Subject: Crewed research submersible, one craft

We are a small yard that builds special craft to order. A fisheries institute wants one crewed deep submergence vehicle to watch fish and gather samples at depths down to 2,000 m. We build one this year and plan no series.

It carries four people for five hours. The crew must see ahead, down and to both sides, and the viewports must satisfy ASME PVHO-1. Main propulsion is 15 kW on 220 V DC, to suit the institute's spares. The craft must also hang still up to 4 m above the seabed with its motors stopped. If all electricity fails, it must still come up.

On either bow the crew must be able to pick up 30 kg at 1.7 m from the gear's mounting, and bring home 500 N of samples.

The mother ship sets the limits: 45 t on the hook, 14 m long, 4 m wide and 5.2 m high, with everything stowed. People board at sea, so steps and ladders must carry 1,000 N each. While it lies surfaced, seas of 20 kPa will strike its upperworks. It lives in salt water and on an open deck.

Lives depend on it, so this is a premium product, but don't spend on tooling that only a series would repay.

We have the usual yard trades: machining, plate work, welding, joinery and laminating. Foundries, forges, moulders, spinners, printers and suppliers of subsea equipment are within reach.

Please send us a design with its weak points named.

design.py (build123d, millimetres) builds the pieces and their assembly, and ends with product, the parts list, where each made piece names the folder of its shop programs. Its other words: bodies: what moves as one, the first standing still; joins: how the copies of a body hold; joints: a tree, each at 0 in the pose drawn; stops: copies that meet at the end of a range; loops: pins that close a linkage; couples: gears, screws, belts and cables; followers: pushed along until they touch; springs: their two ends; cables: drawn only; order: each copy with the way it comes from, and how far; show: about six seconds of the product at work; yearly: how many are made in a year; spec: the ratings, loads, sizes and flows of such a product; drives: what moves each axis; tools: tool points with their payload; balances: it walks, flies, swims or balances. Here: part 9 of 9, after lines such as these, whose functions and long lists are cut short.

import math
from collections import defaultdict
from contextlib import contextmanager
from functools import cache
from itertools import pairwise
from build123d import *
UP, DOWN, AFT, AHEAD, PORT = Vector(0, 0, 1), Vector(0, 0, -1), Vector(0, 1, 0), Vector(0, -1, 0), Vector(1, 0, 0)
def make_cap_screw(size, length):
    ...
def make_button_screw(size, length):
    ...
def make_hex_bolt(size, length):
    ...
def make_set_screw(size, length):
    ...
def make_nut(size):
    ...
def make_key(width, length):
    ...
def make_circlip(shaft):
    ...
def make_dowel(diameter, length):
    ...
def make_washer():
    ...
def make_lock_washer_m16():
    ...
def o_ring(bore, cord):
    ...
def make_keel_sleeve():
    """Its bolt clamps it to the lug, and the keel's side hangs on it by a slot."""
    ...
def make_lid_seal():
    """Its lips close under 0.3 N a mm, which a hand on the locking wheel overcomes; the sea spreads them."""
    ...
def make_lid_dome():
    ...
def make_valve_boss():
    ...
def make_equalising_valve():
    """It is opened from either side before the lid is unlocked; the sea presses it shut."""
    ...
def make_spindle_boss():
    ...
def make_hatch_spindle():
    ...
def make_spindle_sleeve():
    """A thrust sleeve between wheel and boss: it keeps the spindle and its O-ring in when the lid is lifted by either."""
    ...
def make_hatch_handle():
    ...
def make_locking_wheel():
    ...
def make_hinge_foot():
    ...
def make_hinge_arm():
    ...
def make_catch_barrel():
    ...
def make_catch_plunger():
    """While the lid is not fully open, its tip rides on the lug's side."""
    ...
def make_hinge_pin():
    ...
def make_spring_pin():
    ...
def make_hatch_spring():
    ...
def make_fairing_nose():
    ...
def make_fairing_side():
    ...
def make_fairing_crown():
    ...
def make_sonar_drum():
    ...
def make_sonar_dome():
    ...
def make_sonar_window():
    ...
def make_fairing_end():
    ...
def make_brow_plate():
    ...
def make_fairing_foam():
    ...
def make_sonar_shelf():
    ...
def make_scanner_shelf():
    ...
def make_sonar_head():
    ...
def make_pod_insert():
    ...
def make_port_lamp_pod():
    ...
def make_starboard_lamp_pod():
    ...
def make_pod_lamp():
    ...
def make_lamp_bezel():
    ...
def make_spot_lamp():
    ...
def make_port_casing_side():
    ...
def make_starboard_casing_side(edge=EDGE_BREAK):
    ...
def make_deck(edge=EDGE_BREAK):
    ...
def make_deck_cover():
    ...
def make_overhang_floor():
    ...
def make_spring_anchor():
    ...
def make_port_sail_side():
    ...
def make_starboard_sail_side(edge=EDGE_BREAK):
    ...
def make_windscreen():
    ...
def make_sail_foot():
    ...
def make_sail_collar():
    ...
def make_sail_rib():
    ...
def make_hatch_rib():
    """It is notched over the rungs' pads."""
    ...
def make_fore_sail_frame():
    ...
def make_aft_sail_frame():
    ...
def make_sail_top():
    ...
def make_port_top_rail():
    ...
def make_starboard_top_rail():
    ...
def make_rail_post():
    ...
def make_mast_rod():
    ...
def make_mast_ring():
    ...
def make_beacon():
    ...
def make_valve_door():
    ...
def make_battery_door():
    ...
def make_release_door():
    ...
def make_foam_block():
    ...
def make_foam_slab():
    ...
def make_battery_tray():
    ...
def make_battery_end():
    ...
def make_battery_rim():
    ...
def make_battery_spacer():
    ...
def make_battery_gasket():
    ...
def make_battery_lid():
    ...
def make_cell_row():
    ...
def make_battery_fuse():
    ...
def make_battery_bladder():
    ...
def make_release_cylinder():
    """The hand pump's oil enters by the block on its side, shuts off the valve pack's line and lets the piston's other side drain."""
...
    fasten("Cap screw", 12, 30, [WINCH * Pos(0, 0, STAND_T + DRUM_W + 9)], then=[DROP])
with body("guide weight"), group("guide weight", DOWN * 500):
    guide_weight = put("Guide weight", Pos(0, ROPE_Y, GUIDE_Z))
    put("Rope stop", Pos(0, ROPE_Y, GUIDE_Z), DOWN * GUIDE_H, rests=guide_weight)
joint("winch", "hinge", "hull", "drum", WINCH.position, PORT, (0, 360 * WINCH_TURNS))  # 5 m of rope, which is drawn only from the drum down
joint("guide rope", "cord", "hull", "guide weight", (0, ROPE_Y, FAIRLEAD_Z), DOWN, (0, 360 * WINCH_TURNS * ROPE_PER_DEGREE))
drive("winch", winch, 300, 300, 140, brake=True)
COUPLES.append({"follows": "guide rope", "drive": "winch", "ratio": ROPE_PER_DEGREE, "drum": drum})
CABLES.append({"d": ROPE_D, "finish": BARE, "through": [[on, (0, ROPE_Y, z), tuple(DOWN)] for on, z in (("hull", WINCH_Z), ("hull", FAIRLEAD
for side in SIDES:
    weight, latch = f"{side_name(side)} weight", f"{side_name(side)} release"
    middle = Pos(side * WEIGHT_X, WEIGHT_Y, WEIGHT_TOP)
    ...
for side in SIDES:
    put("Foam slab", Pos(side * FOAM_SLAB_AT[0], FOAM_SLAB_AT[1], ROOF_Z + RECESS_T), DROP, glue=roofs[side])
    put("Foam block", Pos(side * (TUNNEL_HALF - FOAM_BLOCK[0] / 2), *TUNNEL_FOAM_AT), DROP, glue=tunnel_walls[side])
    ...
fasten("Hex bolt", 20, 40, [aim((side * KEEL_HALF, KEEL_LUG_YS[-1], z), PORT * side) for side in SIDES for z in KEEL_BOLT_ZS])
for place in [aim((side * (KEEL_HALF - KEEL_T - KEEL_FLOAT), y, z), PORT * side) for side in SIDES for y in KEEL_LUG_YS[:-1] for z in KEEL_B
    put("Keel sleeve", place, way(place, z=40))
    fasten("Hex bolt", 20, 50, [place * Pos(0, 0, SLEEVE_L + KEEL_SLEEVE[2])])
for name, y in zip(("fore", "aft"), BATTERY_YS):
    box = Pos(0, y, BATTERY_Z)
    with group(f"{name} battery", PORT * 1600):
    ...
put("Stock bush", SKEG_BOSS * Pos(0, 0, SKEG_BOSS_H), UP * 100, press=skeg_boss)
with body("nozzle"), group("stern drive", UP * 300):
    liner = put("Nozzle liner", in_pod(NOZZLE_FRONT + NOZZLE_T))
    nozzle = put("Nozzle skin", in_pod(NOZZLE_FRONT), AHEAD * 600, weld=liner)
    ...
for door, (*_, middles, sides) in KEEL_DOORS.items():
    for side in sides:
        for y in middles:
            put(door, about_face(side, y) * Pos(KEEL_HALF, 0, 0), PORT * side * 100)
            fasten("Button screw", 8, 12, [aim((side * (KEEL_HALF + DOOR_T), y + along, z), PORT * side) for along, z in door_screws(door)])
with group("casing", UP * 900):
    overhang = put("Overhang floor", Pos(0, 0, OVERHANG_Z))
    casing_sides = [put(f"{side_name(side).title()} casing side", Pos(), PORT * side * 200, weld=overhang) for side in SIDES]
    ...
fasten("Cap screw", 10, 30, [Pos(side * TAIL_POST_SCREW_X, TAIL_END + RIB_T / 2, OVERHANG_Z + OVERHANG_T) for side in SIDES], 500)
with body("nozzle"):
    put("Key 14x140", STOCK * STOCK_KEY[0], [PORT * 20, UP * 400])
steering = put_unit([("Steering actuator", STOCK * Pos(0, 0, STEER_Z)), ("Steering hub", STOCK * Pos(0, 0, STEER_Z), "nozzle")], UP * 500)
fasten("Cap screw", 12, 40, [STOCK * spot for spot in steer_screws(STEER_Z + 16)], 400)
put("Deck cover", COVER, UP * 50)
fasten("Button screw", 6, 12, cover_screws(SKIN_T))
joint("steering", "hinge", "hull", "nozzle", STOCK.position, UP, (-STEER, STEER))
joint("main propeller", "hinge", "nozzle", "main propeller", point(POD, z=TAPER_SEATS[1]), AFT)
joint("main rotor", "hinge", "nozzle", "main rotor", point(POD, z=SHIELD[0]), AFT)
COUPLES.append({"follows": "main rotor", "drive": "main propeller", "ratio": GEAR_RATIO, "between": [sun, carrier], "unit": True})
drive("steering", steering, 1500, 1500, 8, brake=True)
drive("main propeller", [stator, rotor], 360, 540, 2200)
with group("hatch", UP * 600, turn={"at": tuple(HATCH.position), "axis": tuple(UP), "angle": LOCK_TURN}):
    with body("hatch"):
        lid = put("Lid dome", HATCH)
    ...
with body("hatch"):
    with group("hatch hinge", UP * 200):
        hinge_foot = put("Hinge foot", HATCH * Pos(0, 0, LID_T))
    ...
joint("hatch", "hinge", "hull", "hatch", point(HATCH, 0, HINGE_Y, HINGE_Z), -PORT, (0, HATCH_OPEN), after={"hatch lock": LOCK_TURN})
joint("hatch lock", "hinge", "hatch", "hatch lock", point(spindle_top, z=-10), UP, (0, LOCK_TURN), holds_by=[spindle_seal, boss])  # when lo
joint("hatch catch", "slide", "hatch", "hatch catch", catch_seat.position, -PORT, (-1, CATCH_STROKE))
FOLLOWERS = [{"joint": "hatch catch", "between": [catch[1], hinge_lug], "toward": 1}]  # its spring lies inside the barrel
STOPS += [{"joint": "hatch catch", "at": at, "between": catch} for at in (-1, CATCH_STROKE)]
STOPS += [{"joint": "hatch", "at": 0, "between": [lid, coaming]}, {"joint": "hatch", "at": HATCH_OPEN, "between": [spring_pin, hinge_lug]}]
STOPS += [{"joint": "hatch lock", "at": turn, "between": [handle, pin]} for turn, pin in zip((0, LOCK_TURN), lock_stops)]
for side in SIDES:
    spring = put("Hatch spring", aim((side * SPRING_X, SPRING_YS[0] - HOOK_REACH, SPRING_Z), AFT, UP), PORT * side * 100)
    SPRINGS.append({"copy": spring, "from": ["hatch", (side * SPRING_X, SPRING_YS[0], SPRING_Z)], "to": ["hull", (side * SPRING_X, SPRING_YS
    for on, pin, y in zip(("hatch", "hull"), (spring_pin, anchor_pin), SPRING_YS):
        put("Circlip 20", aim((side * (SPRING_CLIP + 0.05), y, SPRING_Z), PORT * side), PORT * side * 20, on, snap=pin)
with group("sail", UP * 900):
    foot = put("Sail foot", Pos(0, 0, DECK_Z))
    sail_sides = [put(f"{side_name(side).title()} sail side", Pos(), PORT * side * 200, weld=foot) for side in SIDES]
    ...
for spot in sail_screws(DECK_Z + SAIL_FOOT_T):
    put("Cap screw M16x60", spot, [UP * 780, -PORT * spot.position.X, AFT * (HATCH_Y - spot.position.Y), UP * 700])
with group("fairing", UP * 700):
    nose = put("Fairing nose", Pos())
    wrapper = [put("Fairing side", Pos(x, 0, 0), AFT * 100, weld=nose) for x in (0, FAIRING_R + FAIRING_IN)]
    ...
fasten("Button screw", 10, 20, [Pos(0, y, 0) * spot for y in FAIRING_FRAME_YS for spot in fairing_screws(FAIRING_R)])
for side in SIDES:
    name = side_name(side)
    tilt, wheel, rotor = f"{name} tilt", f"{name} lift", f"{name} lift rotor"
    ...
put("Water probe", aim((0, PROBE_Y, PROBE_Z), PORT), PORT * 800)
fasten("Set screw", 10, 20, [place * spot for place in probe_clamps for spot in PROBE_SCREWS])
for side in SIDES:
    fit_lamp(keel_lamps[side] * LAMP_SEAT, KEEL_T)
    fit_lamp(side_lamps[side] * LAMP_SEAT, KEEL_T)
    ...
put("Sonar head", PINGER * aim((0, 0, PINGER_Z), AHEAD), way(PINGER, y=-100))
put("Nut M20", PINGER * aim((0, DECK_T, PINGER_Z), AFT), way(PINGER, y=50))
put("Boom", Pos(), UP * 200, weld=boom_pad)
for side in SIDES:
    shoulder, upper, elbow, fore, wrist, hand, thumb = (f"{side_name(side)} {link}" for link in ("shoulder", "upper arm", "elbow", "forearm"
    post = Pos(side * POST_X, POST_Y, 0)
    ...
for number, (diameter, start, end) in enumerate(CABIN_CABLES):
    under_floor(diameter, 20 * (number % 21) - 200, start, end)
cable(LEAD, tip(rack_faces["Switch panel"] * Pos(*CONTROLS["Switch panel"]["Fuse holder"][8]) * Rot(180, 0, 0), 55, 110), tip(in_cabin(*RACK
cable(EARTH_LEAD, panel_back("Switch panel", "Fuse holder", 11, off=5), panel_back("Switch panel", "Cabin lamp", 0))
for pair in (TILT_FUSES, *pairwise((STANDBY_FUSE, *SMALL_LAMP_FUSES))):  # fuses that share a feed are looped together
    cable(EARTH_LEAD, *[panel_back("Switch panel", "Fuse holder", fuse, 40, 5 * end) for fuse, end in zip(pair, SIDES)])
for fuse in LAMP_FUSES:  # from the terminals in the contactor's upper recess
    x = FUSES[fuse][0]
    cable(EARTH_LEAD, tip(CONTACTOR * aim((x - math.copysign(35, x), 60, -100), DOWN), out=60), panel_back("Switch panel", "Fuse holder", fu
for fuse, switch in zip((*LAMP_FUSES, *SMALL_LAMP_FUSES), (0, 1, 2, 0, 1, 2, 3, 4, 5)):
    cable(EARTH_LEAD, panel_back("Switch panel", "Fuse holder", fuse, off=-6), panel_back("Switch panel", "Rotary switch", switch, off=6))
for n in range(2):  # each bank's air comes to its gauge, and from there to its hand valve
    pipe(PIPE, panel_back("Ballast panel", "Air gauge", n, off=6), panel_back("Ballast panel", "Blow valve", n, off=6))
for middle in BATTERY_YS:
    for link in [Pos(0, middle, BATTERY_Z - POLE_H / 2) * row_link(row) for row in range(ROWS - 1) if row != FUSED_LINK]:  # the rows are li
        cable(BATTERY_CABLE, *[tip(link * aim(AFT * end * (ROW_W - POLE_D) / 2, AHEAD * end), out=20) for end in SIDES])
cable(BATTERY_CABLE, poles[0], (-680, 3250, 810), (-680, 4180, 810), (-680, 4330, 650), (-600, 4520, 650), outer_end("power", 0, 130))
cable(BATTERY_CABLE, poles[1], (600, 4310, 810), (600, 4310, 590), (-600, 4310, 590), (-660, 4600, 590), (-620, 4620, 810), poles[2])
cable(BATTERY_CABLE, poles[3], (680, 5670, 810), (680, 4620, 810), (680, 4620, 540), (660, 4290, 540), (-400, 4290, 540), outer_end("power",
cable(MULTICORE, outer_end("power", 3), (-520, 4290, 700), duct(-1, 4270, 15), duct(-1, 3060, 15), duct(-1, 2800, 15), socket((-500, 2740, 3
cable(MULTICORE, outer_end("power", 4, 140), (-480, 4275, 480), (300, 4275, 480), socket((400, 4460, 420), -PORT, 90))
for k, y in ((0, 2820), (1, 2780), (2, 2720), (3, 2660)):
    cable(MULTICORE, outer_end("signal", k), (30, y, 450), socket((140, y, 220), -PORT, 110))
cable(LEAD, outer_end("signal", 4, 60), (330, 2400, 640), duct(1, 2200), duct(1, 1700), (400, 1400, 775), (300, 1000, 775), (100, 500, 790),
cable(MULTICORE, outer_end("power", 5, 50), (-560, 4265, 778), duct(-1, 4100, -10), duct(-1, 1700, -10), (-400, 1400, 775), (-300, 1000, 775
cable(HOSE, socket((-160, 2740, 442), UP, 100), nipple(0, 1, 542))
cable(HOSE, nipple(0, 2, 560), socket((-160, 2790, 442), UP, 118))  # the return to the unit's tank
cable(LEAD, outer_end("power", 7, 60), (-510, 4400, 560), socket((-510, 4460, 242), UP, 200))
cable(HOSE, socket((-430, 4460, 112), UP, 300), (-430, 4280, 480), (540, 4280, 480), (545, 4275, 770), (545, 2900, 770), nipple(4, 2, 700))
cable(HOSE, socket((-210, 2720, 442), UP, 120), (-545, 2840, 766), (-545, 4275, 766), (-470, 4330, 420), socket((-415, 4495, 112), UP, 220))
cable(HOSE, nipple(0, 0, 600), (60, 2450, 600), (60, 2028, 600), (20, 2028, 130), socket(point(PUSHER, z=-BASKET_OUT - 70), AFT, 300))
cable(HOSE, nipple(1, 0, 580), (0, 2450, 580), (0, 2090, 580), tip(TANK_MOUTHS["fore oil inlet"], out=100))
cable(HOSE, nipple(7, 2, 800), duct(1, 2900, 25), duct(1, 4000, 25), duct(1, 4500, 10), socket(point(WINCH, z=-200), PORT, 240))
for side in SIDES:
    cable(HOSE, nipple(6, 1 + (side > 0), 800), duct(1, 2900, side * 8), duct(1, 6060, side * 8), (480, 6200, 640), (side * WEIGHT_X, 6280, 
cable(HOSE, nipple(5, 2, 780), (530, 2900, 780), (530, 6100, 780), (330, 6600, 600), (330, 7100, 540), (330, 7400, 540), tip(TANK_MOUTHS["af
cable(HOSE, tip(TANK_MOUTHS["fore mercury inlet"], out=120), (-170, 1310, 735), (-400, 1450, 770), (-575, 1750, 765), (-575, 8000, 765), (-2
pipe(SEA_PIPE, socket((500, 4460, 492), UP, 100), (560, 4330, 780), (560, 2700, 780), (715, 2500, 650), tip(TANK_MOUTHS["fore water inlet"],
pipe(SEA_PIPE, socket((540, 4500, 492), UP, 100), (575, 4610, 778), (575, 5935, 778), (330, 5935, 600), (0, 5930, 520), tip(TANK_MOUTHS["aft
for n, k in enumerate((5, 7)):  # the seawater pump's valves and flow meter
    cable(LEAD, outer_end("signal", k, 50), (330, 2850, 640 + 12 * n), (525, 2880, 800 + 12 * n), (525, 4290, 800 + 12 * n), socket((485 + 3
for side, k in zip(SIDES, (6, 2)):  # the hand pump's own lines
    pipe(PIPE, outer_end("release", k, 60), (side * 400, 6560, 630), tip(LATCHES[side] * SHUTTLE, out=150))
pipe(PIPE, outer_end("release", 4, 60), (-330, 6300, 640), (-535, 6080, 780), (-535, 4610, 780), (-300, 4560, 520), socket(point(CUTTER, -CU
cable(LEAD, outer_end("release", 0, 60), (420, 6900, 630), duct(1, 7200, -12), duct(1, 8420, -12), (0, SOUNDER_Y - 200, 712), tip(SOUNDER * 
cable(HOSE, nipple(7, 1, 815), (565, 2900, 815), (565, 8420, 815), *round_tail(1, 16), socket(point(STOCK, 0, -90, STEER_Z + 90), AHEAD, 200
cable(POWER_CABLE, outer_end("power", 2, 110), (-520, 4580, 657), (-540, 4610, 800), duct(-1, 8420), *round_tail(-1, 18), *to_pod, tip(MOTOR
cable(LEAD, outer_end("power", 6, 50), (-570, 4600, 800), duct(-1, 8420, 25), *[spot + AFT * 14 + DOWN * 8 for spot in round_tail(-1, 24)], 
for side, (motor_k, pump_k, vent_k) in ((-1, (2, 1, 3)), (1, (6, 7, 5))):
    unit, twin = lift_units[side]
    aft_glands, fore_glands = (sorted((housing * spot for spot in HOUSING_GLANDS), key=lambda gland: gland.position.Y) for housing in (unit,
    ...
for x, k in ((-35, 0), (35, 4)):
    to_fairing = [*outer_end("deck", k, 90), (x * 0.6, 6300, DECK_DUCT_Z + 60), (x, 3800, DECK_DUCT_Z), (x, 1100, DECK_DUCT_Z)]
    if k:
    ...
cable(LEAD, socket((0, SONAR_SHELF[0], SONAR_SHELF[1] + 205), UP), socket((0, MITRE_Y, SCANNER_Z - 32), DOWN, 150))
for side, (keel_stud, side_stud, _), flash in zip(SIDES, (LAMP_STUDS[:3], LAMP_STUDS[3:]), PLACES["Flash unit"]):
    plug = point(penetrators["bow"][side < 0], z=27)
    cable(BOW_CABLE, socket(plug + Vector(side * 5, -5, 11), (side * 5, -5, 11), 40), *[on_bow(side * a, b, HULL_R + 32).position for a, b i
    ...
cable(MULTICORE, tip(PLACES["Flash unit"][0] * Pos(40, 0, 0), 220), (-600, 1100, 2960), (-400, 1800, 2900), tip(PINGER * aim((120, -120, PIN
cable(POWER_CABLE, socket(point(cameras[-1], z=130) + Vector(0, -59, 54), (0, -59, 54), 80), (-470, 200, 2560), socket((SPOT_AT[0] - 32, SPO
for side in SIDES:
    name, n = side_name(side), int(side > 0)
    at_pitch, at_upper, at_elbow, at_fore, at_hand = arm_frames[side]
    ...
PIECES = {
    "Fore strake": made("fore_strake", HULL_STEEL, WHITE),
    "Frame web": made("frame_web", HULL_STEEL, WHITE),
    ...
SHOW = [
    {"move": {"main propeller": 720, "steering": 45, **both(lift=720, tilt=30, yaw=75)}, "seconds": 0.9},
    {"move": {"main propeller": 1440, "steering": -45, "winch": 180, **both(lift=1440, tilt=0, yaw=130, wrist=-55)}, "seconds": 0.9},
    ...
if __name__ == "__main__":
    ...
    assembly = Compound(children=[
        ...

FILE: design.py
        *[place * make_release_cylinder() for place in PLACES["Release cylinder"]],  # Release cylinder
        *[place * make_release_rod() for place in PLACES["Release rod"]],  # Release rod

        *[place * make_foam_block() for place in PLACES["Foam block"]],  # Foam block
        *[place * make_foam_slab() for place in PLACES["Foam slab"]],  # Foam slab
        *[place * make_cap_screw(8, 30) for place in PLACES["Cap screw M8x30"]],  # Cap screw M8x30
        *[place * make_hex_bolt(20, 40) for place in PLACES["Hex bolt M20x40"]],  # Hex bolt M20x40
        *[place * make_keel_sleeve() for place in PLACES["Keel sleeve"]],  # Keel sleeve
        *[place * make_hex_bolt(20, 50) for place in PLACES["Hex bolt M20x50"]],  # Hex bolt M20x50
        *[place * make_battery_tray() for place in PLACES["Battery tray"]],  # Battery tray
        *[place * make_battery_end() for place in PLACES["Battery end"]],  # Battery end
        *[place * make_battery_rim() for place in PLACES["Battery rim"]],  # Battery rim
        *[place * make_cell_row() for place in PLACES["Cell row"]],  # Cell row
        *[place * make_battery_fuse() for place in PLACES["Battery fuse"]],  # Battery fuse
        *[place * make_battery_gasket() for place in PLACES["Battery gasket"]],  # Battery gasket
        *[place * make_battery_spacer() for place in PLACES["Battery spacer"]],  # Battery spacer
        *[place * make_battery_lid() for place in PLACES["Battery lid"]],  # Battery lid
        *[place * make_battery_bladder() for place in PLACES["Battery bladder"]],  # Battery bladder
        *[place * make_hex_bolt(12, 30) for place in PLACES["Hex bolt M12x30"]],  # Hex bolt M12x30
        *[place * make_stock_bush() for place in PLACES["Stock bush"]],  # Stock bush
        *[place * make_nozzle_liner() for place in PLACES["Nozzle liner"]],  # Nozzle liner
        *[place * make_nozzle_skin() for place in PLACES["Nozzle skin"]],  # Nozzle skin
        *[place * make_stock() for place in PLACES["Stock"]],  # Stock
        *[place * make_pintle() for place in PLACES["Pintle"]],  # Pintle
        *[place * make_pod_tail() for place in PLACES["Pod tail"]],  # Pod tail
        *[place * make_pod_strut() for place in PLACES["Pod strut"]],  # Pod strut
        *[place * make_cable_conduit() for place in PLACES["Cable conduit"]],  # Cable conduit
        *[place * make_taper_bearing_cup() for place in PLACES["Taper bearing cup"]],  # Taper bearing cup
        *[place * make_propeller_shaft() for place in PLACES["Propeller shaft"]],  # Propeller shaft
        *[place * make_taper_bearing_cone() for place in PLACES["Taper bearing cone"]],  # Taper bearing cone
        *[place * make_lock_nut() for place in PLACES["Lock nut"]],  # Lock nut
        *[place * make_key(14, 56) for place in PLACES["Key 14x56"]],  # Key 14x56
        *[place * make_seal_cover() for place in PLACES["Seal cover"]],  # Seal cover
        *[place * make_shaft_seal() for place in PLACES["Shaft seal"]],  # Shaft seal
        *[place * o_ring(96, 2) for place in PLACES["O-ring 96x2"]],  # O-ring 96x2
        *[place * make_gearbox_case() for place in PLACES["Gearbox case"]],  # Gearbox case
        *[place * make_gearbox_carrier() for place in PLACES["Gearbox carrier"]],  # Gearbox carrier
        *[place * make_gearbox_sun() for place in PLACES["Gearbox sun"]],  # Gearbox sun
        *[place * make_cap_screw(8, 130) for place in PLACES["Cap screw M8x130"]],  # Cap screw M8x130
        *[place * o_ring(213, 4) for place in PLACES["O-ring 213x4"]],  # O-ring 213x4
        *[place * make_motor_housing() for place in PLACES["Motor housing"]],  # Motor housing
        *[place * make_button_screw(8, 25) for place in PLACES["Button screw M8x25"]],  # Button screw M8x25
        *[place * make_main_stator() for place in PLACES["Main stator"]],  # Main stator
        *[place * make_rotor_shaft() for place in PLACES["Rotor shaft"]],  # Rotor shaft
        *[place * make_main_rotor() for place in PLACES["Main rotor"]],  # Main rotor
        *[place * make_rotor_bearing_outer() for place in PLACES["Rotor bearing outer"]],  # Rotor bearing outer
        *[place * make_rotor_bearing_inner() for place in PLACES["Rotor bearing inner"]],  # Rotor bearing inner
        *[place * make_key(8, 32) for place in PLACES["Key 8x32"]],  # Key 8x32
        *[place * make_pod_nose() for place in PLACES["Pod nose"]],  # Pod nose
        *[place * make_tachometer() for place in PLACES["Tachometer"]],  # Tachometer
        *[place * make_pod_bladder() for place in PLACES["Pod bladder"]],  # Pod bladder
        *[place * make_key(14, 110) for place in PLACES["Key 14x110"]],  # Key 14x110
        *[place * make_main_propeller() for place in PLACES["Main propeller"]],  # Main propeller
        *[place * make_propeller_cap() for place in PLACES["Propeller cap"]],  # Propeller cap
        *[place * make_lock_washer_m16() for place in PLACES["Lock washer M16"]],  # Lock washer M16
        *[place * make_cap_screw(16, 60) for place in PLACES["Cap screw M16x60"]],  # Cap screw M16x60
        *[place * make_valve_door() for place in PLACES["Valve door"]],  # Valve door
        *[place * make_button_screw(8, 12) for place in PLACES["Button screw M8x12"]],  # Button screw M8x12
        *[place * make_battery_door() for place in PLACES["Battery door"]],  # Battery door
        *[place * make_release_door() for place in PLACES["Release door"]],  # Release door
        *[place * make_overhang_floor() for place in PLACES["Overhang floor"]],  # Overhang floor
        *[place * make_starboard_casing_side() for place in PLACES["Starboard casing side"]],  # Starboard casing side
        *[place * make_port_casing_side() for place in PLACES["Port casing side"]],  # Port casing side
        *[place * make_stock_boss() for place in PLACES["Stock boss"]],  # Stock boss
        *[place * make_cable_bracket() for place in PLACES["Cable bracket"]],  # Cable bracket
        *[place * make_deck() for place in PLACES["Deck"]],  # Deck
        *[place * make_spring_anchor() for place in PLACES["Spring anchor"]],  # Spring anchor
        *[place * make_spring_pin() for place in PLACES["Spring pin"]],  # Spring pin
        *[place * make_cap_screw(10, 25) for place in PLACES["Cap screw M10x25"]],  # Cap screw M10x25
        *[place * make_key(14, 140) for place in PLACES["Key 14x140"]],  # Key 14x140
        *[place * make_steering_actuator() for place in PLACES["Steering actuator"]],  # Steering actuator
        *[place * make_steering_hub() for place in PLACES["Steering hub"]],  # Steering hub
        *[place * make_cap_screw(12, 40) for place in PLACES["Cap screw M12x40"]],  # Cap screw M12x40
        *[place * make_deck_cover() for place in PLACES["Deck cover"]],  # Deck cover
        *[place * make_button_screw(6, 12) for place in PLACES["Button screw M6x12"]],  # Button screw M6x12
        *[place * make_lid_dome() for place in PLACES["Lid dome"]],  # Lid dome
        *[place * make_valve_boss() for place in PLACES["Valve boss"]],  # Valve boss
        *[place * make_equalising_valve() for place in PLACES["Equalising valve"]],  # Equalising valve
        *[place * make_spindle_boss() for place in PLACES["Spindle boss"]],  # Spindle boss
        *[place * make_lid_seal() for place in PLACES["Lid seal"]],  # Lid seal
        *[place * make_hatch_spindle() for place in PLACES["Hatch spindle"]],  # Hatch spindle
        *[place * make_spindle_sleeve() for place in PLACES["Spindle sleeve"]],  # Spindle sleeve
        *[place * make_hatch_handle() for place in PLACES["Hatch handle"]],  # Hatch handle
        *[place * o_ring(25, 3) for place in PLACES["O-ring 25x3"]],  # O-ring 25x3
        *[place * make_locking_wheel() for place in PLACES["Locking wheel"]],  # Locking wheel
        *[place * make_set_screw(8, 25) for place in PLACES["Set screw M8x25"]],  # Set screw M8x25
        *[place * make_nut(20) for place in PLACES["Nut M20"]],  # Nut M20
        *[place * make_hinge_foot() for place in PLACES["Hinge foot"]],  # Hinge foot
        *[place * make_hinge_arm() for place in PLACES["Hinge arm"]],  # Hinge arm
        *[place * make_hinge_pin() for place in PLACES["Hinge pin"]],  # Hinge pin
        *[place * make_catch_barrel() for place in PLACES["Catch barrel"]],  # Catch barrel
        *[place * make_catch_plunger() for place in PLACES["Catch plunger"]],  # Catch plunger
        *[place * make_circlip(20) for place in PLACES["Circlip 20"]],  # Circlip 20
        *[place * make_hatch_spring() for place in PLACES["Hatch spring"]],  # Hatch spring
        *[place * make_sail_foot() for place in PLACES["Sail foot"]],  # Sail foot
        *[place * make_sail_collar() for place in PLACES["Sail collar"]],  # Sail collar
        *[place * make_sail_rib() for place in PLACES["Sail rib"]],  # Sail rib
        *[place * make_hatch_rib() for place in PLACES["Hatch rib"]],  # Hatch rib
        *[place * make_fore_sail_frame() for place in PLACES["Fore sail frame"]],  # Fore sail frame
        *[place * make_aft_sail_frame() for place in PLACES["Aft sail frame"]],  # Aft sail frame
        *[place * make_starboard_sail_side() for place in PLACES["Starboard sail side"]],  # Starboard sail side
        *[place * make_port_sail_side() for place in PLACES["Port sail side"]],  # Port sail side
        *[place * make_sail_top() for place in PLACES["Sail top"]],  # Sail top
        *[place * make_rail_post() for place in PLACES["Rail post"]],  # Rail post
        *[place * make_port_top_rail() for place in PLACES["Port top rail"]],  # Port top rail
        *[place * make_starboard_top_rail() for place in PLACES["Starboard top rail"]],  # Starboard top rail
        *[place * make_mast_rod() for place in PLACES["Mast rod"]],  # Mast rod
        *[place * make_mast_ring() for place in PLACES["Mast ring"]],  # Mast ring
        *[place * make_beacon() for place in PLACES["Beacon"]],  # Beacon
        *[place * make_windscreen() for place in PLACES["Windscreen"]],  # Windscreen
        *[place * make_washer() for place in PLACES["Washer"]],  # Washer
        *[place * make_button_screw(5, 12) for place in PLACES["Button screw M5x12"]],  # Button screw M5x12
        *[place * make_fairing_nose() for place in PLACES["Fairing nose"]],  # Fairing nose
        *[place * make_fairing_side() for place in PLACES["Fairing side"]],  # Fairing side
        *[place * make_fairing_end() for place in PLACES["Fairing end"]],  # Fairing end
        *[place * make_brow_plate() for place in PLACES["Brow plate"]],  # Brow plate
        *[place * make_sonar_shelf() for place in PLACES["Sonar shelf"]],  # Sonar shelf
        *[place * make_sonar_drum() for place in PLACES["Sonar drum"]],  # Sonar drum
        *[place * make_scanner_shelf() for place in PLACES["Scanner shelf"]],  # Scanner shelf
        *[place * make_fairing_crown() for place in PLACES["Fairing crown"]],  # Fairing crown
        *[place * make_fairing_foam() for place in PLACES["Fairing foam"]],  # Fairing foam
        *[place * make_sonar_head() for place in PLACES["Sonar head"]],  # Sonar head
        *[place * make_sonar_dome() for place in PLACES["Sonar dome"]],  # Sonar dome
        *[place * make_sonar_window() for place in PLACES["Sonar window"]],  # Sonar window
        *[place * make_starboard_lamp_pod() for place in PLACES["Starboard lamp pod"]],  # Starboard lamp pod
        *[place * make_pod_insert() for place in PLACES["Pod insert"]],  # Pod insert
        *[place * make_pod_lamp() for place in PLACES["Pod lamp"]],  # Pod lamp
        *[place * make_lamp_bezel() for place in PLACES["Lamp bezel"]],  # Lamp bezel
        *[place * make_button_screw(5, 16) for place in PLACES["Button screw M5x16"]],  # Button screw M5x16
        *[place * make_port_lamp_pod() for place in PLACES["Port lamp pod"]],  # Port lamp pod
        *[place * make_spot_lamp() for place in PLACES["Spot lamp"]],  # Spot lamp
        *[place * make_housing_base() for place in PLACES["Housing base"]],  # Housing base
        *[place * make_ram_lug() for place in PLACES["Ram lug"]],  # Ram lug
        *[place * make_pivot_bush() for place in PLACES["Pivot bush"]],  # Pivot bush
        *[place * make_compensator_drum() for place in PLACES["Compensator drum"]],  # Compensator drum
        *[place * make_motor_drum() for place in PLACES["Motor drum"]],  # Motor drum
        *[place * make_sleeve_post() for place in PLACES["Sleeve post"]],  # Sleeve post
        *[place * make_outrigger_sleeve() for place in PLACES["Outrigger sleeve"]],  # Outrigger sleeve
        *[place * make_outrigger_bush() for place in PLACES["Outrigger bush"]],  # Outrigger bush
        *[place * make_lift_pod() for place in PLACES["Lift pod"]],  # Lift pod
        *[place * make_lift_gusset() for place in PLACES["Lift gusset"]],  # Lift gusset
        *[place * make_lift_ring() for place in PLACES["Lift ring"]],  # Lift ring
        *[place * make_outrigger() for place in PLACES["Outrigger"]],  # Outrigger
        *[place * make_bevel_gearbox() for place in PLACES["Bevel gearbox"]],  # Bevel gearbox
        *[place * make_bevel_pinion() for place in PLACES["Bevel pinion"]],  # Bevel pinion
        *[place * make_bevel_wheel() for place in PLACES["Bevel wheel"]],  # Bevel wheel
        *[place * make_cap_screw(6, 30) for place in PLACES["Cap screw M6x30"]],  # Cap screw M6x30
        *[place * make_pod_knob() for place in PLACES["Pod knob"]],  # Pod knob
        *[place * make_lift_shaft() for place in PLACES["Lift shaft"]],  # Lift shaft
        *[place * make_key(8, 63) for place in PLACES["Key 8x63"]],  # Key 8x63
        *[place * make_lift_propeller() for place in PLACES["Lift propeller"]],  # Lift propeller
        *[place * make_tilt_lever() for place in PLACES["Tilt lever"]],  # Tilt lever
        *[place * make_dowel(12, 24) for place in PLACES["Dowel 12x24"]],  # Dowel 12x24
        *[place * make_tilt_cylinder() for place in PLACES["Tilt cylinder"]],  # Tilt cylinder
        *[place * make_tilt_rod() for place in PLACES["Tilt rod"]],  # Tilt rod
        *[place * make_fork_pin() for place in PLACES["Fork pin"]],  # Fork pin

        *[place * make_motor_stand() for place in PLACES["Motor stand"]],  # Motor stand
        *[place * make_lift_motor() for place in PLACES["Lift motor"]],  # Lift motor
        *[place * make_lift_rotor() for place in PLACES["Lift rotor"]],  # Lift rotor
        *[place * make_oil_compensator() for place in PLACES["Oil compensator"]],  # Oil compensator
        *[place * make_housing_cap() for place in PLACES["Housing cap"]],  # Housing cap
        *[place * make_hex_bolt(16, 40) for place in PLACES["Hex bolt M16x40"]],  # Hex bolt M16x40
        *[place * make_water_probe() for place in PLACES["Water probe"]],  # Water probe
        *[place * make_set_screw(10, 20) for place in PLACES["Set screw M10x20"]],  # Set screw M10x20
        *[place * make_reflector() for place in PLACES["Reflector"]],  # Reflector
        *[place * make_lamp() for place in PLACES["Lamp"]],  # Lamp
        *[place * make_lamp_cowl() for place in PLACES["Lamp cowl"]],  # Lamp cowl
        *[place * make_flash_unit() for place in PLACES["Flash unit"]],  # Flash unit
        *[place * make_camera() for place in PLACES["Camera"]],  # Camera
        *[place * make_boom() for place in PLACES["Boom"]],  # Boom
        *[place * make_arm_post() for place in PLACES["Arm post"]],  # Arm post
        *[place * make_shoulder_blade() for place in PLACES["Shoulder blade"]],  # Shoulder blade
        *[place * make_yaw_actuator() for place in PLACES["Yaw actuator"]],  # Yaw actuator
        *[place * make_yaw_rotor() for place in PLACES["Yaw rotor"]],  # Yaw rotor
        *[place * make_dowel(16, 60) for place in PLACES["Dowel 16x60"]],  # Dowel 16x60
        *[place * make_arm_foot() for place in PLACES["Arm foot"]],  # Arm foot
        *[place * make_upper_arm_tube() for place in PLACES["Upper arm tube"]],  # Upper arm tube
        *[place * make_fork_plate() for place in PLACES["Fork plate"]],  # Fork plate
        *[place * make_link_flange() for place in PLACES["Link flange"]],  # Link flange
        *[place * make_link_pin() for place in PLACES["Link pin"]],  # Link pin
        *[place * make_roll_actuator() for place in PLACES["Roll actuator"]],  # Roll actuator
        *[place * make_roll_rotor() for place in PLACES["Roll rotor"]],  # Roll rotor
        *[place * make_cap_screw(8, 20) for place in PLACES["Cap screw M8x20"]],  # Cap screw M8x20
        *[place * make_arm_cylinder() for place in PLACES["Arm cylinder"]],  # Arm cylinder
        *[place * make_arm_rod() for place in PLACES["Arm rod"]],  # Arm rod
        *[place * make_elbow_cheek() for place in PLACES["Elbow cheek"]],  # Elbow cheek
        *[place * make_elbow_actuator() for place in PLACES["Elbow actuator"]],  # Elbow actuator
        *[place * make_elbow_rotor() for place in PLACES["Elbow rotor"]],  # Elbow rotor
        *[place * make_forearm_tube() for place in PLACES["Forearm tube"]],  # Forearm tube
        *[place * make_wrist_actuator() for place in PLACES["Wrist actuator"]],  # Wrist actuator
        *[place * make_wrist_rotor() for place in PLACES["Wrist rotor"]],  # Wrist rotor
        *[place * make_wrist_yoke() for place in PLACES["Wrist yoke"]],  # Wrist yoke
        *[place * make_hand_motor() for place in PLACES["Hand motor"]],  # Hand motor
        *[place * make_hand_rotor() for place in PLACES["Hand rotor"]],  # Hand rotor
        *[place * make_button_screw(6, 16) for place in PLACES["Button screw M6x16"]],  # Button screw M6x16
        *[place * make_dowel(6, 16) for place in PLACES["Dowel 6x16"]],  # Dowel 6x16
        *[place * make_hand_flange() for place in PLACES["Hand flange"]],  # Hand flange
        *[place * make_palm() for place in PLACES["Palm"]],  # Palm
        *[place * make_thumb_lug() for place in PLACES["Thumb lug"]],  # Thumb lug
        *[place * make_thumb_tine() for place in PLACES["Thumb tine"]],  # Thumb tine
        *[place * make_jaw_pin() for place in PLACES["Jaw pin"]],  # Jaw pin
        *[place * make_circlip(12) for place in PLACES["Circlip 12"]],  # Circlip 12
        *[place * make_jaw_cylinder() for place in PLACES["Jaw cylinder"]],  # Jaw cylinder
        *[place * make_jaw_rod() for place in PLACES["Jaw rod"]],  # Jaw rod
    ])

product = {
    "name": "Crewed deep submergence vehicle",
    "yearly": 1,
    "pieces": PIECES,
    "bodies": dict(BODIES),
    "joins": JOINS,
    "joints": JOINTS,
    "drives": DRIVES,
    "loops": LOOPS,
    "couples": COUPLES,
    "followers": FOLLOWERS,
    "stops": STOPS,
    "springs": SPRINGS,
    "tools": TOOLS,
    "cables": CABLES,
    "order": ORDER,
    "balances": True,  # it swims
    "show": SHOW,
    "spec": {
        "grams": 39e6,  # as lifted, with crew, oil, mercury and trim water
        "size": [None, 12500, None],
        "depth_m": 2000,
        "volts": 220,
        "watts": 15000,
        "run_hours": 5,
        "use": "outdoor, wet",
        "loads": [{"on": copy, "newtons": newtons, "way": tuple(DOWN)} for copy, newtons in (("Basket-1", 500), ("Step-1", 1000), ("Ladder rung-2", 1000))],
    },
}
